Subject: Laser cutting arm for our cell customers

Hello,

We supply machine builders, who put our equipment into their own cutting cells. They now ask for a six-axis arm that cuts flat and formed sheet parts with a fibre laser. We want it complete with cutting head and pedestal. We expect to sell 200 a year.

The arm must carry 12 kg at the tool flange and reach 1.65 m from its upright axis to the wrist centre. The flange follows ISO 9409-1-40-4-M6, because some customers will fit other tools. The three big axes should reach 150 degrees a second. Sheets lie 900 mm above the floor, up to 8 mm high or low, and the nozzle has to follow them. Contours should hold 0.2 mm. When the nozzle hits a tipped-up part, the damage should stop at something cheap.

The pedestal gets a floor pad 900 mm square, and the whole unit may weigh 650 kg. Cells are dusty and get washed down, so the arm itself must be IP67.

Drives, stop circuit, laser and chiller stand in the cell's own cabinets. Motors run from 400 V. The cabinet cables end in a size 16B heavy-duty plug and a 12-pole M23 plug. The fibre ends in a QBH plug. Cutting gas is nitrogen at 20 bar, and cooling water comes at 4 bar.

This is a middle-priced product: price counts, but a cell that stands still costs our customers more. It will be built by a general machine works with its own foundry. They cannot grind gear teeth, and they have no furnace for heat-treating castings.

Please send us a design we can discuss.

Regards

**Design reasoning**

## What the cell asks of the arm

The worst static case is the arm stretched level with 12 kg centred 260 mm in front of the wrist. I estimate the lower arm at 40 kg, the elbow with its motors at 40 kg, and forearm and wrist at 17 kg. The shoulder then holds 9.81 × (40 × 0.35 + 40 × 0.70 + 17 × 1.2 + 12 × 1.76) = 820 N m.

The links follow from the reach: 150 mm from waist to shoulder, 700 mm of lower arm, then 795 mm of forearm set 115 mm above the elbow. Stretched, 150 + 700 + √(795² + 115²) = 1,653 mm. A 480 mm pedestal puts the shoulder 925 mm above the floor, close to the sheet's 900 mm.

## Four choices that shape the arm

| Question | Taken | Alternative | Why it loses |
|---|---|---|---|
| Following the sheet | Short slide that moves only the head, under 4 kg | The arm's own joints | Every correction moves up to 109 kg of links and payload, and reverses geared joints |
| Wrist motors | In the elbow housing, with shafts through the forearm | At the wrist | Three 2 kg motors 0.8 m further out add 47 N m, about 30 % of the shoulder's spare torque |
| Lower arm | Carried on one side | Fork round the shoulder | The second cheek must pass outside a 262 mm motor, where the conduit also runs |
| Fibre and hoses | Outside, in a free bow | Through the forearm | Its 34 mm bore already holds a 25 mm shaft |

## Torque, axis by axis

| Axis | Needed, N m | Motor and ratio | Rated / peak, N m |
|---|---|---|---|
| Waist | acceleration only | 8 N m × 114.6 | 730 / 2,200 |
| Shoulder | 820 | 8 N m × 153 | 975 / 2,690 |
| Elbow | 210 | 4.8 N m × 126 | 410 / 1,020 |
| Roll | 31 | 1.9 N m × 43.9 | 60 / 150 |
| Bend | 31 | 1.9 N m × 56.7 | 35 / 65 |
| Turn | 12 | 1.9 N m × 41.7 | 12 / 20 |

Roll and bend are taken with 12 kg centred 260 mm from the wrist, where the head sits. Turn allows the load to lie 100 mm off its axis. The ratings of waist and shoulder allow for about 20 % of losses. The elbow is limited by its 412 N m reducer. Bend and turn are limited by their gearing, not by their motors.

Cycloidal reducers drive the three big axes, and their own bearings carry the links. The waist's is hollow, so the wiring rises through its middle. Fifteen M10 screws of class 12.9 hold the lower arm on a 77 mm radius. Their friction is 15 × 45 kN × 0.12 = 81 kN, where peak torque asks 2,690 / 0.077 = 35 kN.

## Castings without a furnace

At 200 a year, sand casting suits the links: patterns are cheap and cores make them hollow. Most walls get about 1.5° of draft, and machined faces are cast with stock. Base, turning frame and lower arm are ductile iron for stiffness. Elbow housing, forearm and wrist fork are aluminium, because the shoulder lifts them.

The aluminium is used as cast, so I limit its M8 cap screws to 16 kN each and give them at least 19 mm of thread or a steel insert. The elbow reducer's twelve then hold 12 × 16 kN × 0.12 × 0.075 m = 1.7 kN m, against a peak of 1.02.

## Gears without ground flanks

The spur gears are hobbed and case-hardened; only bores and seats are ground afterwards. Each tooth is cut 0.03 module thin to allow for the quench. In the last roll mesh, 60 N m at 51.25 mm radius is 1,170 N on a 16 mm face. That gives about 800 MPa, where the flanks bear 1,450.

Thin teeth mean play, which matters most in roll's last mesh, because no reduction follows it. The second layshaft therefore runs on an eccentric pin, which the fitter turns until the last mesh has 0.01 mm of play at its tightest place. Bend and turn go through bought hypoid sets of 20:1, which shrink the play of the spur stages before them.

## The head

A ball screw stage with a braked 100 W motor moves the head ±12 mm to its stops and is meant to clear its limit switches up to ±9 mm. It pushes 300 N; the head weighs under 40 N. Only the nozzle senses the gap. The holder and cone above it are insulated from the head and driven as a guard.

The nozzle sits in a ceramic tip that is meant to break first in a strike; one nut frees it. A 5 mm cover glass over a 22 mm opening keeps the 20 bar gas from the lens, at 1.19 × 2 MPa × (11 / 5)² = 11.5 MPa; fused silica breaks at about 50. Water runs round three sides of the collimator block.

## Pieces

| Pieces | Material | Process |
|---|---|---|
| Base, turning frame, lower arm, tilt housing, wrist covers | Ductile iron | Sand cast, machined |
| Elbow housing and covers, forearm, wrist fork | Aluminium A356 | Sand cast, machined |
| Pedestal plates | S235 | Laser-cut; all but the sole plate welded; pads milled after welding |
| Spur gears, layshafts, eccentric pin | 16MnCr5 | Turned, teeth hobbed, case-hardened, seats ground |
| Wrist shafts, hub, trunnion, most spacers | C45 | Turned, seats ground |
| Tool flange | 42CrMo4 | Turned, nickel-plated |
| Forearm bearing spacer and sleeve | 7075 | Turned, ground to one length |
| Head body, slide carrier, brackets | 6061 | Milled or turned, anodised |
| Sensor cone, tip nut; nozzle | Phosphor bronze; copper | Turned |
| Dampers; flat gaskets | NBR | Moulded; laser-cut |

Motors, reducers, hypoid and mitre gears, bearings, seals, stage, optics and fibre receiver are bought.

## Wiring and the fibre's twist

The arm harness goes in finished, through open holes that split glands then close. It rises through the waist, loops past shoulder and elbow outside, and enters the elbow housing from below.

The process conduit carries fibre, three hoses and the head's cables. Between elbow and head 2.3 m hang free to spread the wrist's twist. A stay takes the conduit's pull into the collimator block, past the fibre's receiver. With this head fitted, the drives limit roll and turn to ±90° and bend to -110° to +120°.

## Building and servicing it

The arm is built on a stand that is open from below: base, waist reducer and frame, shoulder, lower arm. The upper arm is assembled on the bench and lifted on, then the wrist. After oil and wiring, the arm goes onto the pedestal with three M16 screws, and the head and conduit follow. Zero marks on each joint let the turn counters be set again. Brake buttons lie in wells in the base's cover.

## Check against the brief

- **12 kg:** met by the drives' rated torque; the tightest gravity loads are bend, 31 of 35 N m, and shoulder, 820 of 975 N m. Castings and bearings are to be tested under load. Turn is full at 100 mm offset.
- **Reach 1.65 m:** met, 1,653 mm.
- **Standard flange:** met. The pilot is drawn at 49.98 mm, in the middle of 50 h8; with the 0.04 mm of slip that the arm's other pilots get, it would fall 0.001 mm below the lower limit of 49.961 mm.
- **150°/s:** to be tested. The shoulder motor must turn at 25 × 153 = 3,825 rpm, above its rated 2,980, and the elbow's at 3,150. Neither is sure to give its rated torque there. Stretched, the shoulder asks 820 / (153 × 0.8) = 6.7 N m at that speed, 2.7 kW from a 2.5 kW motor, but only while it swings past level. The maker's short-time curve must cover that, or a stronger motor is needed, at some weight and price.
- **Sheet at 900 mm, ±8 mm:** met by the slide's travel, ±12 mm to its stops. That the limit switches stay clear up to ±9 mm is to be tested.
- **0.2 mm contours:** missed where roll reverses during a cut. With 0.02 mm left in the last mesh, its play is 0.02/51.25 + 0.06/34/4.1 + 0.06/34/15.5 = 0.00093 rad, or 0.27 mm at a nozzle 291 mm off the axis. Programs should avoid that reversal. The second layshaft's wheel must become a split, sprung one: without the middle term 0.15 mm is left, if the spring outdoes the load while cutting, but 0.20 mm if the last mesh has 0.03. That play must be measured warm, and the halved teeth checked under rated load and spring together. Elsewhere not shown. Gravity doesn't load the waist, and one arc minute of lost motion, common in such reducers, is 0.00029 × 1,300 = 0.38 mm at a nozzle 1.3 m out. The maker must promise well under half a minute, or another reducer is needed. The hypoid sets' own play must be added up likewise, and the contours then tested.
- **Cheap strike damage:** to be tested.
- **Floor pad 900 mm:** met on the floor, 810 mm square. Higher up, the cabinet plugs overhang it at the back.
- **650 kg:** met, 566 kg estimated.
- **IP67 arm:** to be tested. The outside motors and both cabinet sockets must first be ordered to IP67, which the model doesn't ask of them yet. The head's slide is only guarded.
- **400 V, both cabinet plugs, QBH:** met for the six arm motors and the fibre. The 16B socket has 32 contacts; the buyer must confirm that his plug has them too. The head's height motor needs 48 V and draws 2.6 A, so a 400-to-48 V unit of 5 A comes with the arm, for the cabinet. Missed for the head's five cables to the cabinet, which bypass both plugs: we must ask the buyer whether they may stay.
- **20 bar gas, 4 bar water:** seals to be tested.
- **Middle price:** not costed.
- **Little standstill:** not shown. Nozzle, tip and cover glass change from outside; the life of reducers, bearings and conduit must be worked out, and repairs timed.

The fibre is the main weak spot. I estimate 272° of twist with all wrist axes at their soft limits, more than it should bear for good. The bow behind the lower arm is also overtwisted when shoulder and elbow are both at their ends. Programs must keep out of those corners. A fibre that breaks under power can start a fire, so the controller must reckon the twist from all joints and stop arm and laser at the fibre maker's limit; so far the model only limits each wrist joint by itself. That figure is still to be had from the maker.

Still open, and not yet in the model that follows:

- Holding up release: the fibre maker's figure for twist, twist reckoning, shoulder motor's curve, split wheel, lost motion of waist reducer and hypoid sets, IP67 motors and sockets, and the buyer's answers on the head's cables and the 16B contacts.

design.py (build123d, millimetres) builds the pieces and their assembly, and ends with product, the parts list, where each made piece names the folder of its shop programs. Its other words: bodies: what moves as one, the first standing still; joins: how the copies of a body hold; joints: a tree, each at 0 in the pose drawn; stops: copies that meet at the end of a range; couples: gears, screws, belts and cables; followers: pushed along until they touch; order: each copy with the way it comes from, and how far; show: about six seconds of the product at work; stands: false if it is held, hung or bolted down; mounted: what a wall, door or bench holds; pushed: stays until it is moved on; yearly: how many are made in a year; spec: the ratings, loads, sizes and flows of such a product; drives: what moves each axis; tools: tool points with their payload; harnesses: wires and cables with their ends, holds and runs, cut to length; tolerances: datums, sizes and fits that matter, by piece. Part 1 of 5:

FILE: design.py
"""Six-axis laser cutting robot, 12 kg at 1.65 m, on a welded pedestal."""

import math
from bisect import bisect
from collections import namedtuple
from functools import cache
from itertools import accumulate

from build123d import *


# ---------------------------------------------------------------- named sizes

SHOULDER_X, SHOULDER_Z, ARM, ELBOW_OFFSET, FOREARM, FLANGE_X = 150, 445, 700, 115, 795, 85
POSE = {"waist": 94, "shoulder": -37, "elbow": 31, "roll": 0, "bend": 23, "turn": 0}
RANGE = {"waist": (-180, 180), "shoulder": (-95, 155), "elbow": (-180, 75), "roll": (-400, 400), "bend": (-120, 120), "turn": (-400, 400)}
# With head and conduit fitted the controller releases only this much of the wrist, for programs and for jogging: the fibre stays slack and the height motor clear of the forearm
SOFT_LIMITS = {"roll": (-90, 90), "bend": (-110, 120), "turn": (-90, 90)}
STROKE, WORK_STROKE, LEAD = 12, 9, 2  # height slide, each way: to its stops, and clear of its limit switches

DRAFT, STOCK, LEAD_IN = 1.5, 3, 0.5  # castings: degrees, machining stock; chamfer at every seat
PRESS, SNUG, SLIP = 0.03, 0.01, -0.04  # on the shaft: under a gear, in a bearing, in a pilot bore
SHRINK_FIT = 0.001  # of a motor shaft's diameter; its gear goes on warm
SHIM_T, NIP = 0.5, 0.03  # a shim, chosen at fitting, makes each stack of outer rings longer than its bore by the nip
INSERT_D, INSERT_PITCH, INSERT_LENGTH = 12, 1.25, 12  # steel bush for an M8 in a thin aluminium wall
PITCH = {3: 0.5, 4: 0.7, 5: 0.8, 6: 1, 8: 1.25, 10: 1.5, 12: 1.75, 16: 2}
CLEAR = {3: 3.4, 4: 4.5, 5: 5.5, 6: 6.6, 8: 9, 10: 11, 12: 13.5, 16: 18.5}
COUNTERSINK = {CLEAR[4]: 9.2, CLEAR[10]: 22.6, CLEAR[12]: 27.2}  # for ISO 10642 heads, by hole
O_CORD, O_DEPTH, O_WIDTH, O_PLACE = 2.5, 2, 3.4, 8  # O-rings and their grooves
PORT_FACE = 13  # spot face on which an oil way starts in a slanting wall
GASKET_T, GASKET_GAP = 1.2, 1  # as cut, and squeezed
KEYS = {4: (4, 2.5, 1.8), 5: (5, 3, 2.3), 6: (6, 3.5, 2.8), 8: (7, 4, 3.3)}  # DIN 6885, by width: height, depth in shaft, in hub


def polar(radius, angle, about=(0, 0)):
    return about[0] + radius * math.cos(math.radians(angle)), about[1] + radius * math.sin(math.radians(angle))


def ring(circle, count, first=0, about=(0, 0)):
    return [polar(circle / 2, first + k * 360 / count, about) for k in range(count)]


def corners(u, v, about=(0, 0)):
    return [(about[0] + a * u, about[1] + b * v) for a, b in ((1, -1), (1, 1), (-1, 1), (-1, -1))]


def oblong(u0, u1, v0, v1, r):
    """The four corner circles of a rounded rectangle."""
    return [(u1 - r, v0 + r, r), (u1 - r, v1 - r, r), (u0 + r, v1 - r, r), (u0 + r, v0 + r, r)]


def swung(circles, angle, to=(0, 0)):
    """Circles or points turned about the origin and then moved."""
    return [(*polar(c[1], angle + 90, polar(c[0], angle, to)), *c[2:]) for c in circles]


def grown(circles, by):
    return [(u, v, r + by) for u, v, r in circles]


# Pedestal
SOLE, FLOOR_PLATE, PLATE_T = 810, 800, 15
STEP, STEP_H, STEP_T, PANEL_T = 650, 150, 8, 2
COLUMN, COLUMN_H, COLUMN_T, TOP_T = 500, 431, 10, 20
PEDESTAL_H, PEDESTAL_Y = 480, -30
FLOOR_SCREWS = corners(260, 376) + [(376, 0), (-376, 0)]
FLOOR_ANCHORS = swung(FLOOR_SCREWS, 90)  # M12, under the floor plate
PANEL_SCREWS = [(x, z) for x in (-308, 308) for z in (25, 75, 125)]
VENTS = corners(110, 110)

# Base
FEET, FOOT_H, RIM_Z, NECK_Z = [(0, -240), (210, 150), (-210, 150)], 40, 10, 165
BOX_HALF, BOX_END, BOX_TOP = 163, 398, 145  # connector box
CAST_RIM_Z, BOTTOM_OUTLINE = RIM_Z - 2, [(0, 0, 212), (171, 144, -10), (153, 388, 8), (-153, 388, 8), (-171, 144, -10)]
WAIST_DRAIN, WAIST_DRAIN_X, WAIST_DRAIN_Z = (75, 33), 191, 119  # from under the reducer to a plug in the side
HUB_SCREWS, HUB_SEAT_Z = ring(140, 9, 90), 127
STRAP_SCREWS, STRAP_Z = [(-104, 0), (104, 0)], 104
SILL_Z, SLEEVE_DEPTH = 30, 3
BOTTOM_SCREWS = [polar(206, a) for a in range(150, 391, 30)] + [(s * x, y) for s in (-1, 1) for x, y in ((154, 170), (154, 270), (154, 370), (40, 390))]
CONNECTOR_SCREWS = corners(153, 42, (0, 74)) + corners(55, 59, (0, 79))
HATCH_Y, HATCH_SCREWS = 308, corners(116, 58) + corners(39, 62) + [(116, 0), (-116, 0)]
STOP_RADIUS, STOP_PIVOT_Z, STOP_LUG_Z, STOP_SWING = 178, 276, 164, 15
STOP_PIVOT_D, STOP_PIVOT_LENGTH = 16, 80
OPTION_HOLES = ring(330, 4, 42)  # M8 for stops that narrow the waist's range

# Servo motors: flange, length, pilot, bolt circle, screw, flange thickness, shaft, its length, key
Servo = namedtuple("Servo", "size length pilot circle screw flange shaft reach key")
BIG = Servo(130, 262, 110, 145, 8, 12, 24, 50, 8)
MIDDLE = Servo(100, 175, 95, 115, 8, 9, 19, 40, 6)
SMALL = Servo(60, 140, 50, 70, 5, 7, 11, 30, 4)
TINY = Servo(40, 88, 30, 46, 4, 5, 8, 22, 0)
END_THREADS = {BIG: (8, 24), MIDDLE: (6, 16)}  # in the end of the shaft: size, depth

# Cycloidal reducers: flange, its thickness, pilot, depth behind the seat, output, bolt circle, screws, their size
Reducer = namedtuple("Reducer", "flange thick pilot depth output circle count screw")
WAIST_GEAR = Reducer(250, 20, 218, 27, 176, 236, 16, 8)
SHOULDER_GEAR = Reducer(250, 20, 200, 62, 186, 228, 16, 10)
ELBOW_GEAR = Reducer(170, 16, 130, 30, 120, 150, 12, 8)
GEAR_SEAT_Y, OUTPUT_Y = -100, -132

# Turning frame
AXIS_2 = (SHOULDER_X, SHOULDER_Z)
SKIRT_R, SKIRT_Z, DRUM_R = 139, 178, 130
WAIST_SEAT_Z, MOTOR_1, MOTOR_1_Z, MOTOR_2_Y, CHIMNEY_Z = 235, (-140, 0), 320, 48, 518
STOP_ANGLES, STOP_RIB_Y = (214, 266), -128  # two cast ribs of T section end the shoulder's swing
STOP_RIB = [oblong(131, 182, -13.5, 13.5, 5), oblong(171, 188, -31, 31, 5)]

# Harness clamps: place, and the way the hose runs
EARS, CLAMP_PLATE_T = [(-29, -22), (29, -22)], 6
Saddle = namedtuple("Saddle", "bore width length height pitch")
HOSE_SADDLE, CONDUIT_SADDLE = Saddle(22, 42, 28, 25, 32), Saddle(30, 52, 28, 35, 42)
SKIRT_CLAMP, SKIRT_CLAMP_Y = ((26, 270), 50), -146
ARM_CLAMPS, ARM_BOSS_Y = [((2, 143), 270), ((5, 565), 55)], -218
KEEL_CLAMP, KEEL_X, KEEL_PAD_X = ((-31, -16), 307), 180, 178
NOSE_SADDLE, NOSE_Z = (-166, 50), 256
GLAND_FLANGE, GLAND_T, GLAND_H, GLAND_HOLE, GLAND_SCREWS = 64, 6, 20, 38, ring(55, 4, 45)  # the plugs of the finished harness pass the hole
FRAME_HOLDER, REAR_HOLDER, STEP_HOLDER = ((36, 372), 104), ((28, -10), 280), ((-295, 108), 170)
CLIP_BORE, CLIP_WIDTH, CLIP_T, CLIP_EYE = 14, 12, 2, (14, 9)  # P-clip on the head's earth lead
FORK_CLIP, FORK_EARTH, FORK_FLAT_Y = ((-104, 32), 18), (-162, 24), 67

# Lower arm
ARM_OUTLINE = [(0, 0, 97), (0, 200, 94), (0, 620, 77), (0, ARM, 64), (0, 620, 77), (0, 200, 94)]
ARM_INNER_Y, ARM_PARTING, ARM_RIM_Y, ARM_FACE_Y, ARM_WALL, ARM_SEAT_Y = -135, -152, -176, -213, 8, -154
SHOULDER_BOLTS = [polar(77, a) for a in (*range(190, 351, 16), 66, 82, 98, 114)]
ELBOW_BOLTS = [polar(44, group + a) for group in (30, 150, 270) for a in (-33, -11, 11, 33)]
ARM_BOSSES = corners(55, 100, (0, 300))
ARM_TIE_Z, ARM_TIE_PITCH = 462, 36
# Stop lugs are cast on the arm's inner face; the shoulder's carries the damper, 27 thick on each flank
SHOULDER_LUG, SHOULDER_LUG_Y = [(22, 139, 5), (30, 155, 5), (-30, 155, 5), (-22, 139, 5)], -106
SHOULDER_DAMPER = [(46, 126, 6), (59, 152, 6), (0, 162, 6), (-59, 152, 6), (-46, 126, 6), (0, 10, -118)]
ELBOW_LUGS, ELBOW_LUG_Y = [swung(oblong(92, 132, v, v + 24, 5), angle, (0, ARM)) for v, angle in ((-24, 300), (0, 240))], -109

# Elbow housing
AXIS_4 = (0, ELBOW_OFFSET)
HOUSING_REAR, NOSE_END, NOSE_R, HATCH_FACE_Y, MOTOR_3_Y = -120, 287, 80, 106, -56
HOUSING_BOSSES = [(-74, 193), (93, 193), (-74, 110)]
REAR_SCREWS = corners(86, 83, (0, 131))
ELBOW_DAMPER_HOLES = [(108, 60), (92, 89)]
KEEL_GLAND, KEEL_Z = (132, 28), -40
PLATE_X, PLATE_FRONT, GEAR_WALL_X = 60, 80, 153
MESH_X = (82, 96, 110, 134)  # rear faces of the four gear planes
PINION_TEETH, WHEEL_TEETH, TURN_TEETH, LAY_TEETH, ROLL_PINION_TEETH, ROLL_TEETH, TRANSFER_TEETH = 24, 68, 50, 18, 20, 82, 45
ROLL_MODULE = 1.25
# The second layshaft runs on an eccentric pin. The fitter turns the pin until the last roll mesh has 0.01 of play at its tightest place, and locks it by its screw.
THROW, MESH_SET = 0.15, 0.04  # of the pin; by which it has closed the centre distance
LAY_SPAN, LAY_RADIUS = (LAY_TEETH + WHEEL_TEETH) / 2, ROLL_MODULE * (ROLL_PINION_TEETH + ROLL_TEETH) / 2 - MESH_SET
LAY_1, LAY_2 = [(s * LAY_SPAN / 2, math.sqrt(LAY_RADIUS**2 - LAY_SPAN**2 / 4)) for s in (-1, 1)]
THROW_ANGLE = math.degrees(math.atan2(LAY_2[1], LAY_2[0])) - 90
PIN_SEAT = polar(THROW, THROW_ANGLE, LAY_2)
MOTOR_4 = polar((PINION_TEETH + WHEEL_TEETH) / 2, 225, LAY_1)
MOTOR_5 = polar((PINION_TEETH + WHEEL_TEETH) / 2, 40)
MOTOR_6 = polar((PINION_TEETH + TURN_TEETH) / 2, -60)
WRIST_MOTORS = [MOTOR_4, MOTOR_5, MOTOR_6]
PLATE_SCREWS = [(58, -36), (68, 72), (-68, 72), (-68, -10), (-28, -58)]
PLATE_DOWELS = [(70, 30), (-75, 48)]
OIL_PLUGS = [(-41, 195), (41, 195)]
GEARBOX_HALF, GEARBOX_LEVEL, GEARBOX_DRAIN = 86, (147, 172), (147, 64)  # level plug on the near side, drain on the far side
ELBOW_OIL = [((-65, 6), -110), ((-65, -28), -96)]  # fill and drain of the elbow reducer, and the x of their plugs
RETAINER_SCREWS = ring(122, 6)
ROLL_SEAT = 99.94  # 100 P7: the outer rings go in with the housing warm, and have no play when it is warm from work
FLOAT = 1.6  # behind the rear bearings of inner shaft and first layshaft, where a wave spring sits
END_PLAY = 0.5  # of the steel outer shaft between its bearings' shoulders, into which the warm aluminium forearm grows

# Forearm and wrist: rows of x, half width, half height, fullness
WRIST_X, SPINDLE_X = -175, 123
FOREARM_ROWS = [(300, 51, 51, 2.6), (335, 50, 50, 2.8), (450, 46, 46, 3), (568, 42, 42, 3), (588, 48, 47, 3.2), (610, 66, 62, 3.8), (623, 71, 66, 4)]
FORK_ROWS = [(-182, 71, 66, 4), (-145, 71, 66, 4), (-100, 68, 66, 4), (-50, 65, 68, 4.5), (-8, 62, 62, 4.5)]
WRIST_SCREWS, WRIST_DOWELS = corners(40, 52), [(0, 53), (0, -53)]
HYPOID_OFFSET, HYPOID_RATIO = 18, 20
PINION_5, PINION_6 = [(s * math.sqrt(TRANSFER_TEETH**2 - HYPOID_OFFSET**2), -s * HYPOID_OFFSET) for s in (-1, 1)]
POCKET_X, CHEEK_Y, TILT_HALF, WHEEL_Y = -140, 64, 27, 50
HYPOID_PITCH_D = 13  # of the pinion, which is 16 over its tips
WRIST_OIL = [((-152, 0), -65.5), ((-14, -53), -61), ((-14, 53), -61)]  # under the gear pocket and both cheeks, and the z of their plugs
TRUNNION_SEAT, TRUNNION_Y, CROSS_FLANGE_Y = 40, 34, 41.5  # far side of the tilt housing
TRUNNION_CLOSURE = 0.03  # by which its press fit narrows the bearing seat in it
COVER_SCREWS, WHEEL_SCREWS, NOSE_SCREWS = ring(106, 6, 30), ring(27, 6, 0), corners(17, 22)
KEEPER_SCREWS, KEEPER_LEAN = corners(TRANSFER_TEETH, 17), math.degrees(math.asin(HYPOID_OFFSET / TRANSFER_TEETH))
MITRE_TEETH, MITRE_MODULE, MITRE_BACK, MITRE_SHIM_T = 22, 1.5, 21, 1.5
MITRE_SEAT, MITRE_PLAY = MITRE_BACK + MITRE_SHIM_T, 0.01  # the lapped pair is shimmed to this play
END_WASHER_T = 2  # DIN 7349: it bridges the gap at a shaft's end, and clamps gear and inner rings
TOOL_SCREWS, TOOL_DOWEL = ring(40, 4, 45), (0, 20)  # ISO 9409-1-40-4-M6

# Cutting head
CARRIER_X, CARRIER_T, SCREW_X, BEAM_X, HEAD_SIZE = 166, 8, 180, 260, 64
STAGE_FOOT, STAGE_TOP, STAGE_HALF, CARRIAGE_Z, COUPLING_H = -35, 85, 20, 28, 50
RAIL_ENDS, RAIL_FLOOR, RAIL_WALL, RAIL_SEAT = (STAGE_FOOT + 10, STAGE_TOP - 13), CARRIER_X + 7, CARRIER_X + 11, CARRIER_X + 3  # between the end blocks; x of floor, walls and screw seats
DOG_HALF, DOG_GAP, OVERRUN = 19, 1.5, 1  # the carriage's dog reaches the middle of a switch by the overrun before the stop
LIMITS, LIMIT_T, LIMIT_SCREWS = [(CARRIER_X + 4, CARRIAGE_Z + s * (DOG_HALF + STROKE - OVERRUN)) for s in (-1, 1)], 7, [(0, -6), (0, 6)]  # switches on the slide's far side
NECK_D, HUB_HALF = 28, 17
HEAD_FOOT, HEAD_SPLIT, HEAD_TOP = -35, 62, 104
STAGE_SCREWS, CARRIAGE_SCREWS = corners(12, 36, (0, 22)), corners(8, 12, (0, CARRIAGE_Z))
HEAD_SCREWS, STACK_SCREWS, HOLDER_SCREWS = corners(24, 12, (0, CARRIAGE_Z)), corners(26, 26), ring(46, 4, 45)
STACK_DOWELS, NECK_SCREWS, NECK_DOWEL = [(-25.5, 0), (25.5, 0)], [(0, -7), (0, 7)], (8, 0)
GUARD_SCREWS = corners(9, 55, (0, (STAGE_FOOT + STAGE_TOP) / 2))
WATER_Z, FRONT_SCREWS, BRACKET_EARTH = 78, [(-5, -28), (5, -28)], (218, 26)
CENTRING, DRAWER_LOCK = (0, 4), (0, -14)  # the two knobs
DIMPLE = 1.2  # in the drawer, for the tip of the lower knob
CELL_Z, CELL_D, CELL_TRAVEL, LENS_Z = -2, 36, 1, 14  # cell of the focusing lens, and its travel each way
DRAWER_FLOOR, DRAWER_TOP, DRAWER_HALF, DRAWER_END, GLASS_Z = -20, -8, 19, -17, -16.5
CUFF_Z, CUFF_FLAT, STAY_SCREWS, STAY_TOP_SCREWS = 198, 19, [(0, 72), (0, 96)], [(-5, 5), (5, 5)]
WATER_PORTS, WATER_TURN = [(-18, WATER_Z), (18, WATER_Z)], (-18, WATER_Z)  # the channel runs round three sides of the beam
PREAMP, PREAMP_T, PREAMP_SCREWS = oblong(-5, 27, 39, 61, 2), 14, [(2, 50), (18, 50)]
PREAMP_IN, PREAMP_OUT = (20, -39, 31), (16, -39, 69)  # mouths of its sockets

# ---------------------------------------------------------------- sketches and features

PLANES = {"X": Plane.YZ, "Y": Plane.XZ, "Z": Plane.XY}
ON_BASE = (Align.CENTER, Align.CENTER, Align.MIN)


def point(axis, spot, level):
    """A spot gives the two other coordinates, in the order x, y, z."""
    xyz = list(spot[:2])
    xyz.insert("XYZ".index(axis[-1]), level)
    return Vector(*xyz)


def outward(side):
    return point(side, (0, 0), -1 if side[0] == "-" else 1)


def facing(side, spot, level):
    """A place whose z looks toward that side."""
    return Plane(point(side, spot, level), PLANES[side[-1]].x_dir, outward(side)).location


def belt(circles):
    """The arcs of a band laid anticlockwise round circles (u, v, r), as (centre, r, first angle, sweep); r < 0 is a hollow corner."""
    if len(circles) == 1:
        return [(circles[0][:2], circles[0][2], a, 180) for a in (0, 180)]
    normals = [math.degrees(math.atan2(b[1] - a[1], b[0] - a[0]) - math.acos((a[2] - b[2]) / math.dist(a[:2], b[:2]))) for a, b in zip(circles, [*circles[1:], circles[0]])]
    return [(c[:2], c[2], normals[k - 1], (normals[k] - normals[k - 1]) % 360 - 360 * (c[2] < 0)) for k, c in enumerate(circles)]


def outline(circles, axis="Z", level=0):
    arcs = [[polar(r, first + sweep * f, centre) for f in (0, 0.5, 1)] for centre, r, first, sweep in belt(circles)]
    with BuildSketch(PLANES[axis].offset(-level if axis == "Y" else level)) as sketch:
        if len(circles) == 1:
            with Locations(circles[0][:2]):
                Circle(circles[0][2])
        else:
            with BuildLine():
                for k, arc in enumerate(arcs):
                    Line(arcs[k - 1][2], arc[0])
                    if math.dist(arc[0], arc[1]) > 1e-6:
                        ThreePointArc(*arc)
            make_face()
    return sketch.sketch.face()


def prism(axis, circles, start, end, draft=0, edge=0):
    """An outline drawn from start to end along an axis, narrowing by the draft, with its far edge rounded."""
    way, face = point(axis, (0, 0), math.copysign(1, end - start)), outline(circles, axis, start)
    with BuildPart() as part:
        extrude(face if face.normal_at().dot(way) > 0 else -face, abs(end - start), taper=draft)
        if edge:
            fillet(part.faces().sort_by(Axis((0, 0, 0), way))[-1].edges(), edge)
    return part.part


def slab(axis, circles, low, high, parting=0, edge=0):
    """A cast body, drafted both ways from its parting."""
    with BuildPart() as part:
        add([prism(axis, circles, parting, level, DRAFT, edge) for level in (low, high)])
    return part.part


def spun(points, side="+Z", spot=(0, 0)):
    """A body of revolution from points (r, level) or (r, level, corner radius)."""
    with BuildPart() as part:
        with BuildSketch(Plane.XZ) as sketch:
            with BuildLine():
                Polyline(*[p[:2] for p in points], close=True)
            make_face()
            for r, z, radius in (p for p in points if len(p) == 3):
                fillet(sketch.vertices().sort_by_distance((r, z, 0))[0], radius)
        revolve(axis=Axis.Z)
    return part.part.moved(facing(side, spot, 0))


def sleeve(outer, inner, start, end, side="+Z", spot=(0, 0)):
    return spun([(inner / 2, start), (outer / 2, start), (outer / 2, end), (inner / 2, end)], side, spot)


def section(x, half_width, half_height, fullness):
    """A superellipse across x, whose halves lean in from z = 0 by the draft."""
    edges, lean = [], math.tan(math.radians(DRAFT)) * half_height
    for high in (half_height, -half_height):
        turns = [k * math.pi / 400 for k in range(401)]
        rise = [math.sin(t) ** (2 / fullness) if 0 < k < 400 else 0 for k, t in enumerate(turns)]
        fine = [Vector(x, (half_width - lean * r) * math.copysign(abs(math.cos(t)) ** (2 / fullness), math.cos(t)), high * r) for t, r in zip(turns, rise)]
        run = [0, *accumulate((b - a).length for a, b in zip(fine, fine[1:]))]
        marks = [(bisect(run, run[-1] * k / 12) - 1, run[-1] * k / 12) for k in range(1, 12)]
        points = [fine[0], *(fine[i] + (fine[i + 1] - fine[i]) * ((s - run[i]) / (run[i + 1] - run[i])) for i, s in marks), fine[-1]]
        ways = [Vector(0, -lean, way * high).normalized() * (run[-1] / 12) for way in (1, -1)]
        edges.append(Edge.make_spline(points, ways, parameters=list(range(13)), scale=False))
    return Face(Wire(edges))


def flowing(rows, count):
    """A loft through evenly spaced sections, on curves that pass through the rows without overshooting them."""
    rates = [[(v - u) / (b[0] - a[0]) for u, v in zip(a, b)] for a, b in zip(rows, rows[1:])]
    slopes = [rates[0], *([2 * p * q / (p + q) if p * q > 0 else 0 for p, q in zip(a, b)] for a, b in zip(rates, rates[1:])), rates[-1]]
    sections = []
    for i in range(count):
        x = rows[0][0] + (rows[-1][0] - rows[0][0]) * i / (count - 1)
        k = min(bisect([r[0] for r in rows], x), len(rows) - 1) - 1
        h = rows[k + 1][0] - rows[k][0]
        t = (x - rows[k][0]) / h
        weights = ((1 + 2 * t) * (1 - t) ** 2, t * t * (3 - 2 * t), t * (1 - t) ** 2 * h, t * t * (t - 1) * h)
        sections.append(section(*[sum(w * v for w, v in zip(weights, values)) for values in zip(rows[k], rows[k + 1], slopes[k], slopes[k + 1])]))
    with BuildPart() as part:
        loft(sections)
    return part.part


# A machined feature is cut from one side, between two levels on that side's axis.
# core: the opening that is there before; pitch: of a thread; deep: of its drill, if that goes on.
Cut = namedtuple("Cut", "kind side start end spots d core pitch deep", defaults=(0, 0, 0, 0))


def milled(side, start, end, circles, core=0):
    """A flat or a pocket inside a band round the circles."""
    return Cut("milled", side, start, end, circles, 0, core)


def bored(side, start, end, d, spots=((0, 0),), core=0):
    """An H7 seat with a lead-in."""
    return Cut("bored", side, start, end, spots, d, core)


def spotted(side, start, end, d, spots):
    """A spot face, counterbore or flat-bottomed hole."""
    return Cut("spotted", side, start, end, spots, d)


def drilled(side, start, end, d, spots):
    return Cut("drilled", side, start, end, spots, d)


def reamed(side, start, end, d, spots):
    return Cut("reamed", side, start, end, spots, d)


def tapped(side, start, end, d, spots, pitch=0):
    return Cut("tapped", side, start, end, spots, d, 0, pitch or PITCH[d])


def keyseat(side, shaft, width, start, end):
    """The closed seat of a parallel key, between two spots."""
    return milled(side, shaft / 2 + 1, shaft / 2 - KEYS[width][1], [(*start, width / 2), (*end, width / 2)])


def oil_port(side, mouth, end, spot, lead=6):
    """A drilled way, tapped M10 x 1 for a flush plug at its mouth. In a slanting wall the plug lies deeper, in full thread all round."""
    out = -1 if side[0] == "-" else 1
    return Cut("tapped", side, mouth + lead * out, mouth - 10 * out, [spot], 10, 0, 1, abs(end - mouth) + lead)


def zero_mark(side, level, spot):
    """A drilled dot. The dots of two links line up when their joint is at zero, which tells the motor's turn."""
    return drilled(side, level, level + (0.5 if side[0] == "-" else -0.5), 2.5, [spot])


def pilot(cut):
    """Diameter, depth and point angle of the drill that opens a hole."""
    depth = abs(cut.end - cut.start)
    if cut.kind == "tapped":
        return round(cut.d - cut.pitch + 0.01, 1), cut.deep or depth + 3 * cut.pitch, 140 if cut.d <= 16 else 180
    if cut.kind == "reamed":
        return cut.d - 0.2, depth + 1, 140
    return cut.d, depth, 140 if cut.kind == "drilled" else 180


def machine(cuts):
    """Takes the features out of the part that is being built."""
    tools = []
    for cut in cuts:
        if cut.kind == "milled":
            tools.append(prism(cut.side[1], cut.spots, cut.start, cut.end))
            continue
        r, depth, (drill, deep, angle) = cut.d / 2, abs(cut.end - cut.start), pilot(cut)
        mouth = [(r + LEAD_IN, 0), (r, -LEAD_IN)] if cut.kind == "bored" else [(r, 0)]
        below = [(drill / 2, -depth), (drill / 2, -deep)] if deep > depth else []
        hole = spun([(0, 0), *mouth, (r, -depth), *below, (0, -deep - round(drill / 2 / math.tan(math.radians(angle / 2)), 3))])
        tools += [hole.moved(facing(cut.side, spot, cut.start)) for spot in cut.spots]
    if tools:
        add(tools, mode=Mode.SUBTRACT)


# A turned piece stands on z = 0. Its steps are (diameter, up to z), or (diameter, up to z, diameter there) for a cone.
Turned = namedtuple("Turned", "outer inner edge", defaults=((), LEAD_IN))
Teeth = namedtuple("Teeth", "module count start end")
BACKLASH = 0.03  # of the module, off each tooth


def profile(turned):
    """The half section (r, z), anticlockwise, with a chamfer on every square edge but those of relief grooves."""
    def walk(steps):
        return [p for low, s in zip([0, *(s[1] for s in steps)], steps) for p in ((s[0] / 2, low), (s[-1 if len(s) > 2 else 0] / 2, s[1]))]

    outer = turned.outer
    reliefs = {z for a, b, c in zip(outer, outer[1:], outer[2:]) if len(b) == 2 and a[0] > b[0] < c[0] for z in (a[1], b[1])}
    points, out = list(dict.fromkeys(walk(outer) + walk(turned.inner or [(0, outer[-1][1])])[::-1])), []
    for a, p, b in zip([points[-1], *points], points, [*points[1:], points[0]]):
        u, v = Vector(p) - Vector(a), Vector(b) - Vector(p)
        size = min(turned.edge, 0.4 * u.length, 0.4 * v.length)
        if p[0] and p[1] not in reliefs and size > 0.15 and u.normalized().cross(v.normalized()).Z > 0.999:
            out += [tuple(Vector(p) - u.normalized() * size)[:2], tuple(Vector(p) + v.normalized() * size)[:2]]
        else:
            out.append(p)
    return out


def flank(module, count, root, tip, thinning=BACKLASH):
    """Points (radius, angle from the tooth's middle) up one flank of a 20 degree involute tooth."""
    base = module * count / 2 * math.cos(math.radians(20))
    involute = lambda r: math.sqrt(r * r / base**2 - 1) - math.acos(base / r) if r > base else 0
    half = (math.pi / 2 - thinning) / count + involute(module * count / 2)
    low = max(base, root)
    radii = [root] * (low > root) + [low + (tip - low) * f for f in (0, 0.1, 0.35, 0.65, 1)]
    return [(r, math.degrees(half - involute(r))) for r in radii]


def cut_teeth(teeth):
    """Cuts the gaps of a spur gear in the part that is being built; a tooth lies on +x."""
    m, n = teeth.module, teeth.count
    points, edges = flank(m, n, m * (n / 2 - 1.25), m * (n / 2 + 1.2)), []
    flanks = [[(*polar(r, k * 360 / n + s * a), teeth.start) for r, a in points] for k in range(n) for s in (-1, 1)]
    for k, side in enumerate(flanks):
        edges += [Edge.make_spline([Vector(p) for p in side[-5:]]), *(Edge.make_line(p, side[-5]) for p in side[:-5])]
        if k % 2:
            edges.append(Edge.make_line(flanks[k - 1][-1], side[-1]))
        else:
            edges.append(Edge.make_three_point_arc(flanks[k - 1][0], (*polar(points[0][0], (k - 1) * 180 / n), teeth.start), side[0]))
    gaps = Face(outline([(0, 0, m * (n / 2 + 3))], "Z", teeth.start).outer_wire(), [Wire(edges)])
    extrude(gaps, teeth.end - teeth.start, dir=(0, 0, 1), mode=Mode.SUBTRACT)


def cut_keyway(bore, width, start, end):
    add(prism("Z", oblong(0, bore / 2 + KEYS[width][2], -width / 2, width / 2, 0), start, end), mode=Mode.SUBTRACT)


def key_on(shaft, width, middle, length):
    """The key that a bought shaft along z comes with, on +x."""
    height, depth, _ = KEYS[width]
    return prism("X", [(0, middle + s * (length - width) / 2, width / 2) for s in (-1, 1)], shaft / 2 - depth, shaft / 2 - depth + height)


def lathed(turned, cuts=(), teeth=None, key=0):
    with BuildPart() as part:
        add(spun(profile(turned)))
        if teeth:
            cut_teeth(teeth)
        if key:
            cut_keyway(turned.inner[0][0], key, 0, turned.outer[-1][1])
        machine(cuts)
    return part.part


# A flat piece lies on z = 0: thickness, outline, windows, round holes as (diameter, spots), features cut afterwards.
Flat = namedtuple("Flat", "thick outline windows holes cuts", defaults=((), (), ()))


def plate(flat):
    with BuildPart() as part:
        with BuildSketch():
            add(outline(flat.outline))
            for window in flat.windows:
                add(outline(window), mode=Mode.SUBTRACT)
            for d, spots in flat.holes:
                with Locations(*spots):
                    Circle(d / 2, mode=Mode.SUBTRACT)
        extrude(amount=flat.thick, dir=(0, 0, 1))
        machine(flat.cuts)
    return part.part


def countersunk(flat):
    """A flat piece whose last holes take countersunk heads."""
    holes = flat.cuts[-1]
    with BuildPart() as part:
        add(plate(flat))
        with Locations(*[(*spot, flat.thick) for spot in holes.spots]):
            CounterSinkHole(holes.d / 2, COUNTERSINK[holes.d] / 2, counter_sink_angle=90)
    return part.part


# A piece milled from a length of flat bar along z.
Bar = namedtuple("Bar", "outline start end cuts")


def block(bar):
    with BuildPart() as part:
        extrude(outline(bar.outline, "Z", bar.start), bar.end - bar.start, dir=(0, 0, 1))
        machine(bar.cuts)
    return part.part


def casting(form, room, cuts):
    with BuildPart() as part:
        add(form)
        add(room, mode=Mode.SUBTRACT)
        machine(cuts)
    return part.part


def ears(clamp):
    return swung(EARS, clamp[1] - 90, clamp[0])


def saddle_screws(saddle, clamp=((0, 0), 90)):
    return swung([(-saddle.pitch / 2, 0), (saddle.pitch / 2, 0)], clamp[1] - 90, clamp[0])


def motor_screws(servo, about=(0, 0)):
    return ring(servo.circle, 4, 45, about)


def case_screws(reducer, about=(0, 0)):
    return ring(reducer.circle, reducer.count, 180 / reducer.count, about)


# ---------------------------------------------------------------- castings
# Each has a form (its outside, with machining stock), a room (what the core leaves hollow) and its machined features.


@cache
def base_form():
    deck = [(128, 147, 60), (101, 158, 12), (97, NECK_Z + 3 + STOCK), (0, NECK_Z + 3 + STOCK)]
    with BuildPart() as grooves:
        add(spun([(230, 126), (125, 136, 50), (100, 152, 10), (98, 180), (230, 180)]))
        ribs = [swung(oblong(70, 240, -13, 13, 4), 270 + s * a) for a in range(38, 139, 20) for s in (-1, 1)]
        add([prism("Z", rib, 120, 182, 2) for rib in ribs], mode=Mode.SUBTRACT)
    with BuildPart() as cheeks:
        add([prism("Z", oblong(x - 14, x + 14, -267, -50, 6), CAST_RIM_Z, 170, DRAFT) for x in (-58, 58)])
        add(spun([(0, 0), (290, 0), (290, 22), (229, 104, 40), (198, 143, 8), (128, 148, 60), (96, 162), (0, 162)]), mode=Mode.INTERSECT)
    with BuildPart() as part:
        add(spun([(0, CAST_RIM_Z), (214, CAST_RIM_Z), (211, 100, 20), (185, 142, 5), *deck]))
        add(grooves.part, mode=Mode.SUBTRACT)
        add(prism("Z", oblong(WAIST_DRAIN_X - 1, 230, WAIST_DRAIN[1] - 15, WAIST_DRAIN[1] + 18, 3), 157, WAIST_DRAIN_Z - 9, DRAFT), mode=Mode.SUBTRACT)  # flat on which the drain is drilled
        # front foot, between two cheeks, with a recess for its bolt
        add(prism("X", [(-230, 43, 0), (-207, 43, 0), (-168, 160, 0), (-230, 160, 0)], -56, 56), mode=Mode.SUBTRACT)
        add(cheeks.part)
        add(prism("Z", oblong(-61, 61, -269, -190, 6), CAST_RIM_Z, FOOT_H + 4, DRAFT, 3))
        add(prism("Z", oblong(-37, 37, -267, -216, 5), CAST_RIM_Z, -STOCK, 3))
        add(sleeve(18, 0, 252, 275, "-Y"), mode=Mode.SUBTRACT)
        for x, y in FEET[1:]:
            add(prism("Z", [(x * 0.7, y - 40, 55), (x, y, 42)], CAST_RIM_Z, FOOT_H + 2, DRAFT, 4))
            add(prism("Z", [(x, y, 34)], CAST_RIM_Z, -STOCK, 3))
        add(prism("Z", oblong(-BOX_HALF, BOX_HALF, 100, BOX_END + 6, 9), CAST_RIM_Z, BOX_TOP + 2, 1.2, 4))
        add(prism("Z", oblong(-10, 10, STOP_RADIUS - 24, STOP_RADIUS + 24, 5), 135, STOP_LUG_Z, 3, 2))  # lug for the stop pin
    return part.part


@cache
def base_room():
    with BuildPart() as part:
        add(spun([(0, 0), (198, 0), (195, 94, 20), (178, 110, 20), (95, 122), (28, 124, 5), (28, 185), (0, 185)]))
        add(prism("Y", oblong(-146, 146, 0, 131, 8), 60, BOX_END + 20))
        add(spun([(60, 124), (95, 122), (178, 110), (190, 140), (60, 140)]), mode=Mode.SUBTRACT)
        add(prism("Z", oblong(-106, 106, HATCH_Y - 53, HATCH_Y + 53, 10), 120, BOX_TOP + 15))
        add(prism("X", [(-230, 30, 0), (-196, 30, 0), (-160, 135, 0), (-230, 135, 0)], -66, 66), mode=Mode.SUBTRACT)
        add(prism("X", oblong(BOX_END - 16, BOX_END + 30, -10, SILL_Z, 3), -150, 150), mode=Mode.SUBTRACT)  # sill under the connector plate
        add([prism("Z", [(*spot, 15)], 130, STRAP_Z - 2, 5) for spot in STRAP_SCREWS], mode=Mode.SUBTRACT)
        add(prism("Z", [(*WAIST_DRAIN, 11), (195, WAIST_DRAIN[1], 11)], 130, WAIST_DRAIN_Z - 10, 3), mode=Mode.SUBTRACT)  # rib round the drain
    return part.part


BASE_CUTS = [
    tapped("+Z", 148, 104, 8, OPTION_HOLES),
    milled("-Z", -STOCK, 0, oblong(-42, 42, -272, -212, 11)),
    *[milled("-Z", -STOCK, 0, [(*foot, 38)]) for foot in FEET[1:]],
    milled("-Z", CAST_RIM_Z, RIM_Z, grown(BOTTOM_OUTLINE, 3.5)),  # seat of the gasket
    drilled("-Z", 0, FOOT_H + 5, CLEAR[16], FEET),
    bored("-Z", 0, 12, 25, FEET[1:], CLEAR[16]),  # guide sleeves
    spotted("-Z", 118, HUB_SEAT_Z, 22, HUB_SCREWS),
    drilled("-Z", HUB_SEAT_Z, NECK_Z + 7, CLEAR[12], HUB_SCREWS),
    spotted("-Z", STRAP_Z - 3, STRAP_Z, 30, STRAP_SCREWS),
    tapped("-Z", STRAP_Z, STRAP_Z + 14, 8, STRAP_SCREWS),
    tapped("-Z", RIM_Z, RIM_Z + 12, 5, BOTTOM_SCREWS),
    spotted("+Z", FOOT_H + 5, FOOT_H, 36, FEET),
    milled("+Z", NECK_Z + 3 + STOCK, NECK_Z + 3, [(0, 0, 102)], 54),
    bored("+Z", NECK_Z + 3, NECK_Z, WAIST_GEAR.output, core=54),
    bored("+Z", NECK_Z, NECK_Z - 3, 70, core=54),  # collar of the cable pipe
    milled("+Z", BOX_TOP + 2, BOX_TOP, oblong(-138, 138, HATCH_Y - 82, BOX_END + 20, 26), 100),
    tapped("+Z", BOX_TOP, BOX_TOP - 17, 5, swung(HATCH_SCREWS, 0, (0, HATCH_Y))),
    milled("+Y", BOX_END + 6, BOX_END, oblong(-175, 175, -2, 160, 26), 100),
    tapped("+Y", BOX_END, BOX_END - 10, 5, CONNECTOR_SCREWS),
    drilled("+Z", NECK_Z, WAIST_DRAIN_Z, 6, [WAIST_DRAIN]),
    oil_port("+X", WAIST_DRAIN_X, WAIST_DRAIN[0], (WAIST_DRAIN[1], WAIST_DRAIN_Z), lead=0),
    zero_mark("+Z", STOP_LUG_Z, (0, STOP_RADIUS - 16)),
]


def make_base():
    return casting(base_form(), base_room(), BASE_CUTS)


FRAME_PLUG = (-16, 402)
CLAMPING_HOLES = case_screws(WAIST_GEAR)[2:6:3]  # drilled through, to hold the casting while it is machined
FRAME_OIL, FRAME_OIL_Y = [(SHOULDER_X + 92, SHOULDER_Z), (SHOULDER_X, SHOULDER_Z - 92)], 45
SUMP_DRAIN = (SHOULDER_X, 311)  # at the floor of the shoulder's sump
WAIST_OIL, WAIST_OIL_Y = (-150, 282), 66
ANGLE_HOLES = [(0, -16), (0, 16)]
BRACKET_SCREWS = swung(ANGLE_HOLES, FRAME_HOLDER[1] - 90, FRAME_HOLDER[0])


@cache
def frame_form():
    with BuildPart() as part:
        add(spun([(0, 170), (133, SKIRT_Z - STOCK), (SKIRT_R, 196, 40), (SKIRT_R, 300, 26), (0, 315)]))
        add(slab("Y", oblong(-208, -50, NOSE_Z - 3, MOTOR_1_Z + 4, 12), -69, 69, edge=7))  # seat of motor 1
        add(slab("Y", [(-46, 300, 22), (130, 296, 22), (222, 352, 32), (*AXIS_2, DRUM_R), (-34, 420, 34)], -95, 45, edge=14))
        add(slab("Y", [(132, 244, 22), (206, 268, 32), (226, 356, 30), (130, 340, 22)], -40, 40, edge=12))  # nose over the stop pin
        add(prism("Y", [(*AXIS_2, 127)], -60, GEAR_SEAT_Y - STOCK, DRAFT))
        for angle in STOP_ANGLES:
            add(prism("Y", swung(oblong(118, 150, -15, 15, 6), angle, AXIS_2), -30, GEAR_SEAT_Y + 2, DRAFT))
            add([prism("Y", swung(bar, angle, AXIS_2), -30, STOP_RIB_Y, DRAFT) for bar in STOP_RIB])
        add(prism("Y", oblong(-80, -44, 250, 260, 4), -108, -137, DRAFT))  # ledge over the harness
        add([prism("Y", [(*ear, 17)], -105, SKIRT_CLAMP_Y - 2, 4) for ear in ears(SKIRT_CLAMP)])
        add(prism("Y", oblong(80, 220, 375, 515, 14), 30, MOTOR_2_Y + STOCK, DRAFT))
        add(prism("Y", [(*spot, 15) for spot in BRACKET_SCREWS], 30, MOTOR_2_Y + STOCK, DRAFT))
        add(spun([(0, 440), (34, 440), (33, CHIMNEY_Z + 1, 1), (0, CHIMNEY_Z + 4)]))  # boss for the gland
    return part.part


@cache
def frame_room():
    """Waist gear chamber and cable way."""
    with BuildPart() as part:
        add(spun([(0, 160), (127, 160), (127, 232), (106, 232), (106, 263), (112, 263), (112, 295, 6), (33, 295), (33, 318), (20, 330), (0, 330)]))
        add(sleeve(84, 0, 266, MOTOR_1_Z + 15, spot=MOTOR_1))
        add(prism("Y", [(-38, 335, 18), (8, 335, 18), (8, 452, 18), (-34, 420, 22)], 33, -83, edge=8))
        add(prism("Y", swung([(152, 0, 13), (177, 0, 13)], STOP_ANGLES[0], AXIS_2), -90, -71, 3), mode=Mode.SUBTRACT)  # backs the stop rib
        add(sleeve(44, 0, 20, 60, "+Y", FRAME_PLUG))
    return part.part


@cache
def drum_room():
    with BuildPart() as part:
        add(spun([(0, -115), (97, -115), (97, -62), (114, -50, 8), (114, 28, 14), (52, 28), (52, 62), (0, 62)], "+Y", AXIS_2))
        add(prism("Y", [(50, 318, 12), (178, 318, 12), (222, 352, 14), (150, 420, 60), (50, 400, 12)], -54, 26, edge=8))  # oil sump
    return part.part


FRAME_CUTS = [
    drilled("+Z", 304, WAIST_SEAT_Z + 19, CLEAR[6], CLAMPING_HOLES),
    milled("-Y", GEAR_SEAT_Y - STOCK, GEAR_SEAT_Y, [(*AXIS_2, 132)], 190),
    bored("-Y", GEAR_SEAT_Y, -58, SHOULDER_GEAR.pilot, [AXIS_2], 192),
    tapped("-Y", GEAR_SEAT_Y, GEAR_SEAT_Y + 18, 10, case_screws(SHOULDER_GEAR, AXIS_2)),
    spotted("-Y", SKIRT_CLAMP_Y - 3, SKIRT_CLAMP_Y, 32, ears(SKIRT_CLAMP)),
    tapped("-Y", SKIRT_CLAMP_Y, SKIRT_CLAMP_Y + 13, 8, ears(SKIRT_CLAMP)),
    milled("-Y", -130, -100, oblong(57, 77, 203, 223, 5.5)),  # window onto the reducer's flange
    milled("-Y", -141, -131, [(16, 170, 14), (16, 190, 14)]),  # seat for a calibration gauge
    drilled("-Y", -131, -128.5, 4, [(12, 190)]),
    milled("+Y", MOTOR_2_Y + STOCK, MOTOR_2_Y, oblong(70, 230, 365, 525, 26), 100),
    milled("+Y", MOTOR_2_Y + STOCK, MOTOR_2_Y, [(*spot, 18) for spot in BRACKET_SCREWS]),
    bored("+Y", MOTOR_2_Y, 26, BIG.pilot, [AXIS_2], 102),
    tapped("+Y", MOTOR_2_Y, 25, 8, motor_screws(BIG, AXIS_2)),
    bored("+Y", 45, 36, 50, [FRAME_PLUG], 42),
    tapped("+Y", MOTOR_2_Y, MOTOR_2_Y - 14, 8, BRACKET_SCREWS),
    spotted("+Y", 70, WAIST_OIL_Y, 18, [WAIST_OIL]),
    drilled("+Y", WAIST_OIL_Y, 36, 9, [WAIST_OIL]),
    tapped("+Y", WAIST_OIL_Y, WAIST_OIL_Y - 10, 10, [WAIST_OIL], 1),
    milled("-Z", 172, SKIRT_Z, [(0, 0, 158)], 250),
    milled("-Z", 231, WAIST_SEAT_Z, [(0, 0, 126)], 210),
    bored("-Z", WAIST_SEAT_Z, 264, WAIST_GEAR.pilot, core=210),
    bored("-Z", 295, 304, 75, core=64),  # lip seal on the cable pipe
    tapped("-Z", WAIST_SEAT_Z, WAIST_SEAT_Z + 17, 8, case_screws(WAIST_GEAR)),
    milled("-Z", 222, 240, [(STOP_RADIUS, -12, 33), (STOP_RADIUS, 12, 33)]),
    milled("-Z", 240, 298, [(STOP_RADIUS, -7.2, 19.2), (STOP_RADIUS, 7.2, 19.2)]),  # the cone of the stop pin comes to lie flat on its ends
    milled("-Z", NOSE_Z - 4, NOSE_Z, swung(oblong(-23, 23, -20, 24, 9), 0, NOSE_SADDLE)),
    tapped("-Z", NOSE_Z, NOSE_Z + 12, 5, saddle_screws(HOSE_SADDLE, (NOSE_SADDLE, 90))),
    milled("+Z", MOTOR_1_Z + 4, MOTOR_1_Z, oblong(-222, -71, -98, 98, 26), 82),
    bored("+Z", MOTOR_1_Z, MOTOR_1_Z - 5, BIG.pilot, [MOTOR_1], 82),
    tapped("+Z", MOTOR_1_Z, MOTOR_1_Z - 15, 8, motor_screws(BIG, MOTOR_1)),
    milled("+Z", CHIMNEY_Z + 4, CHIMNEY_Z, [(0, 0, GLAND_FLANGE / 2 + 3)]),
    spotted("+Z", CHIMNEY_Z, 450, GLAND_HOLE, [(0, 0)]),
    tapped("+Z", CHIMNEY_Z, CHIMNEY_Z - 9, 4, GLAND_SCREWS),
    zero_mark("-X", -SKIRT_R, (0, 215)),
    zero_mark("+Z", SHOULDER_Z + 128, (SHOULDER_X, -78)),
    spotted("+X", 244, STOP_RADIUS - STOP_PIVOT_LENGTH / 2, STOP_PIVOT_D, [(0, STOP_PIVOT_Z)]),  # reamed for the pivot of the stop pin
]
FRAME_PORTS = [oil_port("+Y", FRAME_OIL_Y, 24, spot) for spot in FRAME_OIL] + [oil_port("+Y", FRAME_OIL_Y, 18, SUMP_DRAIN)]


def make_turning_frame():
    return casting(frame_form(), [frame_room(), drum_room()], FRAME_CUTS + FRAME_PORTS)


@cache
def arm_form():
    with BuildPart() as part:
        add(slab("Y", ARM_OUTLINE, ARM_RIM_Y, ARM_INNER_Y, ARM_PARTING, 3))
        add(prism("Y", grown(ARM_OUTLINE, -3), ARM_RIM_Y + 2, ARM_FACE_Y, 40, 14))
        add([prism("Y", [(0, z, r)], -145, OUTPUT_Y + STOCK, DRAFT) for z, r in ((0, 92), (ARM, 59))])
        add(prism("Y", SHOULDER_LUG, ARM_INNER_Y, SHOULDER_LUG_Y, DRAFT))
        add([prism("Y", lug, ARM_INNER_Y, ELBOW_LUG_Y, DRAFT, 2) for lug in ELBOW_LUGS])
        add([prism("Y", [(*spot, 15)], -178, ARM_BOSS_Y - 2, 3) for spot in ARM_BOSSES + ears(ARM_CLAMPS[0]) + ears(ARM_CLAMPS[1])])
        # curved grooves for the bolt heads
        for z, radius, first, sweep, width in ((0, 77, 186, 168, 23), (ARM, 44, -8, 196, 21)):
            with BuildSketch(Plane.XZ.offset(-ARM_SEAT_Y + 2)) as floor:
                SlotArc(Edge.make_circle(radius, Plane((0, z, 0)), first, first + sweep), width)
            with BuildSketch(Plane.XZ.offset(-ARM_FACE_Y + 2)) as mouth:
                SlotArc(Edge.make_circle(radius, Plane((0, z, 0)), first, first + sweep), width + 5)
            loft([floor.sketch, mouth.sketch], mode=Mode.SUBTRACT)
    return part.part


ARM_OVALS = [(64, 50, 24), (ARM - 40, 36, 17)]  # openings over the inner bolts: place, half axes
ARM_WINDOW = oblong(-20, 20, 202, 402, 12)


@cache
def arm_room():
    inside = [(0, 0, 58), (0, 125, 87), (0, 200, 86), (0, 610, 69), (0, 670, 30), (0, 610, 69), (0, 200, 86), (0, 125, 87)]
    with BuildPart() as part:
        add(prism("Y", inside, -172, ARM_INNER_Y - ARM_WALL, edge=6))
        add(prism("Y", grown(inside, -3), -171, ARM_FACE_Y + ARM_WALL, 40))
        add([sleeve(d, 0, ARM_SEAT_Y - 2, -130, "+Y", (0, z)) for z, d in ((0, 190), (ARM, 124))], mode=Mode.SUBTRACT)
        add([prism("Y", pad, -130, ARM_PARTING, 3) for pad in (oblong(-46, 46, 70, 172, 12), oblong(-90, 90, ARM - 134, ARM - 40, 12))], mode=Mode.SUBTRACT)  # the wall is thicker under the lugs
        for z, a, b in ARM_OVALS:
            with BuildSketch(Plane.XZ.offset(-ARM_SEAT_Y + 2)):
                with Locations((0, z)):
                    Ellipse(a, b)
            extrude(amount=66)
        add(prism("Y", ARM_WINDOW, -190, -222))
    return part.part


ARM_BOLTS = swung(ELBOW_BOLTS, 0, (0, ARM))
ARM_PADS = ARM_BOSSES + ears(ARM_CLAMPS[0]) + ears(ARM_CLAMPS[1])
ARM_DRAINS = [(0, 235), (0, 360)]
ARM_CUTS = [
    drilled("+Y", ARM_INNER_Y, ARM_INNER_Y - ARM_WALL - 1, CLEAR[8], ARM_DRAINS),
    spotted("-Y", ARM_BOSS_Y - 3, ARM_BOSS_Y, 28, ARM_PADS),
    tapped("-Y", ARM_BOSS_Y, ARM_BOSS_Y + 16, 8, ARM_PADS),
    spotted("-Y", ARM_SEAT_Y - 4, ARM_SEAT_Y, 18, SHOULDER_BOLTS),
    spotted("-Y", ARM_SEAT_Y - 4, ARM_SEAT_Y, 15, ARM_BOLTS),
    *[milled("+Y", OUTPUT_Y + STOCK, OUTPUT_Y, [(0, z, r)]) for z, r in ((0, 95), (ARM, 62))],
    bored("+Y", OUTPUT_Y, OUTPUT_Y - 6, 60, [(0, 0), (0, ARM)]),  # pilots of the reducers
    drilled("+Y", OUTPUT_Y, ARM_SEAT_Y - 1, CLEAR[10], SHOULDER_BOLTS),
    drilled("+Y", OUTPUT_Y, ARM_SEAT_Y - 1, CLEAR[8], ARM_BOLTS),
    drilled("-Y", ARM_FACE_Y, ARM_FACE_Y + ARM_WALL + 1, 6, [(s * ARM_TIE_PITCH / 2, ARM_TIE_Z) for s in (-1, 1)]),  # for a cable tie
    zero_mark("+Y", SHOULDER_LUG_Y, (0, 140)),
    zero_mark("+Y", ARM_INNER_Y, (0, ARM - 100)),
]


def make_lower_arm():
    return casting(arm_form(), arm_room(), ARM_CUTS)

PLATE_OUTLINE = [(12, -38, 29), (44, -57, 7), (58, -36, 9), (70, 30, 9), (68, 72, 10), (*LAY_2, 44), (*LAY_1, 44), (-68, 72, 10), (-79, 52, 7), (-79, 2, 7), (-28, -58, 7)]
MOTOR_BOX = [(-150, 62, 28), (115, 62, 28), (117, 208, 28), (-150, 201, 28)]


@cache
def housing_form():
    with BuildPart() as part:
        add(slab("Y", MOTOR_BOX, -100, 100, edge=20))
        add(slab("Y", oblong(HOUSING_REAR - 5, 200, 0, 260, 5), -110, 110), mode=Mode.INTERSECT)
        add(slab("Y", oblong(100, KEEL_X + 3, 40, 224, 20), -GEARBOX_HALF, GEARBOX_HALF, edge=16))  # wrist gearbox
        add(slab("Y", [(-68, -56, 20), (0, 0, 90), (108, -61, -20), (164, -24, 18), (164, 70, 18), (-100, 70, 18), (-102, 18, 18)], -84, 84, edge=10))  # keel
        add(slab("Y", [(0, 0, 94)], GEAR_SEAT_Y - STOCK, HATCH_FACE_Y + STOCK))
        add(spun([(0, 170), (NOSE_R, 170), (NOSE_R, NOSE_END + 2), (0, NOSE_END + 6)], "+X", AXIS_4))
        add([prism("Y", [(*spot, 14)], -90, -106, 8) for spot in HOUSING_BOSSES])
        add(prism("Y", grown(ELBOW_DAMPER, 3), -70, GEAR_SEAT_Y - 4, DRAFT))
        add(prism("Y", oblong(141, 169, -29, -6, 6), -86, -81, 20), mode=Mode.SUBTRACT)  # recess in the keel
        add(prism("Y", oblong(-112, -80, 9, 23, 5), -76, -93, 6, 2))  # rib behind the reducer's boss
    return part.part


@cache
def housing_room():
    gears = swung([(0, 0, 57), (*LAY_2, 37.5), (*LAY_1, 37.5), (*MOTOR_4, 16)], 0, AXIS_4)
    with BuildPart() as part:
        add([prism("Y", grown(MOTOR_BOX, -7), 0, y, DRAFT, 14) for y in (-92, 92)])
        add(prism("Y", oblong(-200, HOUSING_REAR - 16, 0, 260, 0), -110, 110), mode=Mode.SUBTRACT)
        add([prism("Y", [(-66, -52, 13), (0, 0, 80), (106, -59, -30), (152, -14, 14), (152, 70, 14), (-94, 70, 14), (-96, 20, 14)], 0, y, edge=8) for y in (-75, 75)])
        add(prism("X", swung(PLATE_OUTLINE, 0, AXIS_4), PLATE_FRONT - STOCK, 175), mode=Mode.SUBTRACT)
        add(prism("X", oblong(-100, 100, 186, 240, 0), PLATE_FRONT + 2, 175), mode=Mode.SUBTRACT)
        add(spun([(0, -110), (86, -110), (86, -76), (73, -68), (73, MOTOR_3_Y + STOCK), (0, MOTOR_3_Y + STOCK)], "+Y"), mode=Mode.SUBTRACT)
        add(sleeve(184, 0, 88, 110, "+Y"), mode=Mode.SUBTRACT)
        for y, z in REAR_SCREWS:
            add(prism("X", [(y, z, 8), (y * 1.1, z + math.copysign(9, z - 131), 12)], -150, -98), mode=Mode.SUBTRACT)
        # ribs round the oil ways, and a thicker wall under the damper
        add([prism("Y", oblong(-135, -55, z - 10, z + 10, 3), -90, MOTOR_3_Y - 0.5) for (_, z), _ in ELBOW_OIL], mode=Mode.SUBTRACT)
        add(prism("Y", [(*GEARBOX_DRAIN, 11), (KEEL_X, GEARBOX_DRAIN[1], 11)], 0, 80), mode=Mode.SUBTRACT)
        add([prism("Y", grown(ELBOW_CORE, 8), -100, -86), *(prism("Y", [(*spot, 10)], -100, -68) for spot in ELBOW_DAMPER_HOLES)], mode=Mode.SUBTRACT)
        add(prism("X", gears, 70, GEAR_WALL_X))
        add(spun([(0, 150), (44, 150), (44, 190), (68, 198, 8), (68, 238, 8), (46, 248), (46, NOSE_END + 16), (0, NOSE_END + 16)], "+X", AXIS_4))
        add(spun([(0, -115), (62, -115), (62, -71), (44, -71), (44, 60), (76, 60), (76, 120), (0, 120)], "+Y"))
    return part.part


ELBOW_DAMPER = [(97, 38, 7), (123, 52, 7), (113, 105, 7), (77, 103, 7), (63, 82, 7)]
ELBOW_CORE, ELBOW_CORE_Y = [(100, 55, 8), (110, 60, 8), (104, 95, 8), (85, 93, 8), (79, 84, 8)], -98  # its steel block stands in a pocket, which takes the blow
HOUSING_CUTS = [
    tapped("-Y", -106, -89, 8, HOUSING_BOSSES),
    tapped("+Y", 100, 89, 8, HOUSING_BOSSES[::2]),
    tapped("+X", KEEL_X + 4, GEAR_WALL_X - 2, 10, OIL_PLUGS, 1),
    milled("-Y", GEAR_SEAT_Y - 4, GEAR_SEAT_Y, [(0, 0, 93)], 122),
    milled("-Y", GEAR_SEAT_Y - 4, GEAR_SEAT_Y - 2, grown(ELBOW_DAMPER, 5)),
    milled("-Y", GEAR_SEAT_Y - 2, ELBOW_CORE_Y, grown(ELBOW_CORE, 0.2)),
    bored("-Y", GEAR_SEAT_Y, -69, ELBOW_GEAR.pilot, core=122),
    bored("-Y", -69, -52, MIDDLE.pilot, core=86),
    tapped("-Y", GEAR_SEAT_Y, GEAR_SEAT_Y + 21, 8, case_screws(ELBOW_GEAR)),
    tapped("-Y", ELBOW_CORE_Y, ELBOW_CORE_Y + 22, 8, ELBOW_DAMPER_HOLES),
    tapped("-Y", -69, -50, INSERT_D, motor_screws(MIDDLE), INSERT_PITCH),
    milled("+Y", HATCH_FACE_Y + STOCK, HATCH_FACE_Y, [(0, 0, 96)], 150),
    tapped("+Y", HATCH_FACE_Y, HATCH_FACE_Y - 12, 5, ring(168, 6)),
    milled("+X", NOSE_END + 6, NOSE_END, [(*AXIS_4, 84)], 90),
    bored("+X", NOSE_END, 270, 140, [AXIS_4], 90),
    bored("+X", 270, 164 - SHIM_T, ROLL_SEAT, [AXIS_4], 86),  # both forearm bearings
    milled("+X", KEEL_X + 4, KEEL_PAD_X, [(-84, -44, 11), (-1, -44, 11), (-5, 22, 11), (-84, 22, 11)]),
    tapped("+X", 270, 258, 5, swung(RETAINER_SCREWS, 0, AXIS_4)),
    tapped("+X", KEEL_PAD_X, KEEL_PAD_X - 17, INSERT_D, ears(KEEL_CLAMP), INSERT_PITCH),
    milled("-X", HOUSING_REAR - 5, HOUSING_REAR, oblong(-108, 108, 10, 240, 26), 150),
    milled("-X", PLATE_FRONT - STOCK, PLATE_FRONT, [(*spot, 25.5) for spot in ((45, 69), (58, 120), (58, 181), (30, 194.5), (-30, 194.5), (-61.5, 180), (-61.5, 119), (-15.5, 69))], 100),
    spotted("-X", GEAR_WALL_X - 1, GEAR_WALL_X + 1, 26.5, swung([LAY_1, LAY_2], 0, AXIS_4)),
    bored("-X", GEAR_WALL_X + 1, GEAR_WALL_X + 6, 21, swung([LAY_1], 0, AXIS_4)),
    spotted("-X", GEAR_WALL_X + 6, GEAR_WALL_X + 7, 18, swung([LAY_1], 0, AXIS_4)),
    bored("-X", GEAR_WALL_X + 1, GEAR_WALL_X + 11, 11, swung([PIN_SEAT], 0, AXIS_4)),
    tapped("-X", PLATE_FRONT, PLATE_FRONT + 14, 6, swung(PLATE_SCREWS, 0, AXIS_4)),
    reamed("-X", PLATE_FRONT, PLATE_FRONT + 8, 6, swung(PLATE_DOWELS, 0, AXIS_4)),
    tapped("-X", HOUSING_REAR, HOUSING_REAR + 12, 5, REAR_SCREWS),
    *[spotted("-X", x - 9, x, PORT_FACE, [spot]) for spot, x in ELBOW_OIL],
    milled("+X", KEEL_X + 4, KEEL_GLAND[0] - GLAND_FLANGE / 2 - 1, [(KEEL_GLAND[1] + s * GLAND_FLANGE / 2, KEEL_Z - 11, 11) for s in (-1, 1)]),  # face for the gland
    milled("+Y", MOTOR_3_Y + STOCK, MOTOR_3_Y, [(0, 0, 74)], 86),
    spotted("+X", KEEL_X + 4, KEEL_PAD_X, 16, OIL_PLUGS),
]
HOUSING_PORTS = [
    spotted("-Z", KEEL_Z, KEEL_Z + 14, GLAND_HOLE, [KEEL_GLAND]),
    tapped("-Z", KEEL_Z, KEEL_Z + 7.5, 4, swung(GLAND_SCREWS, 0, KEEL_GLAND)),
    *[oil_port("-X", x, -28, spot, lead=0) for spot, x in ELBOW_OIL],
    oil_port("-Y", -GEARBOX_HALF, -56, GEARBOX_LEVEL),
    oil_port("+Y", GEARBOX_HALF, 14, GEARBOX_DRAIN),
    zero_mark("-Z", -91.6, (0, -92)),
    zero_mark("+Z", ELBOW_OFFSET + NOSE_R, (NOSE_END - 6, 0)),
]


def make_elbow_housing():
    return casting(housing_form(), housing_room(), HOUSING_CUTS + HOUSING_PORTS)


REAR_RIM, REAR_CROWN = oblong(-99, 99, 35, 228, 22), 380
REAR_NOTCHES, NOTCH_FLOOR = [oblong(y - 13, y + 13, 80, 110, 5) for y in (-100, 100)], 17


@cache
def rear_cover_form():
    with BuildPart() as part:
        add(prism("Z", REAR_RIM, -2, 34, 9))
        add(prism("X", [(126, 31 - REAR_CROWN, REAR_CROWN)], -110, 110), mode=Mode.INTERSECT)
        fillet(part.faces().sort_by(Axis.Z)[-1].edges(), 11)
        add([prism("Z", grown(notch, 2), 34, NOTCH_FLOOR, 6, 2) for notch in REAR_NOTCHES], mode=Mode.SUBTRACT)  # finger notches
    return part.part
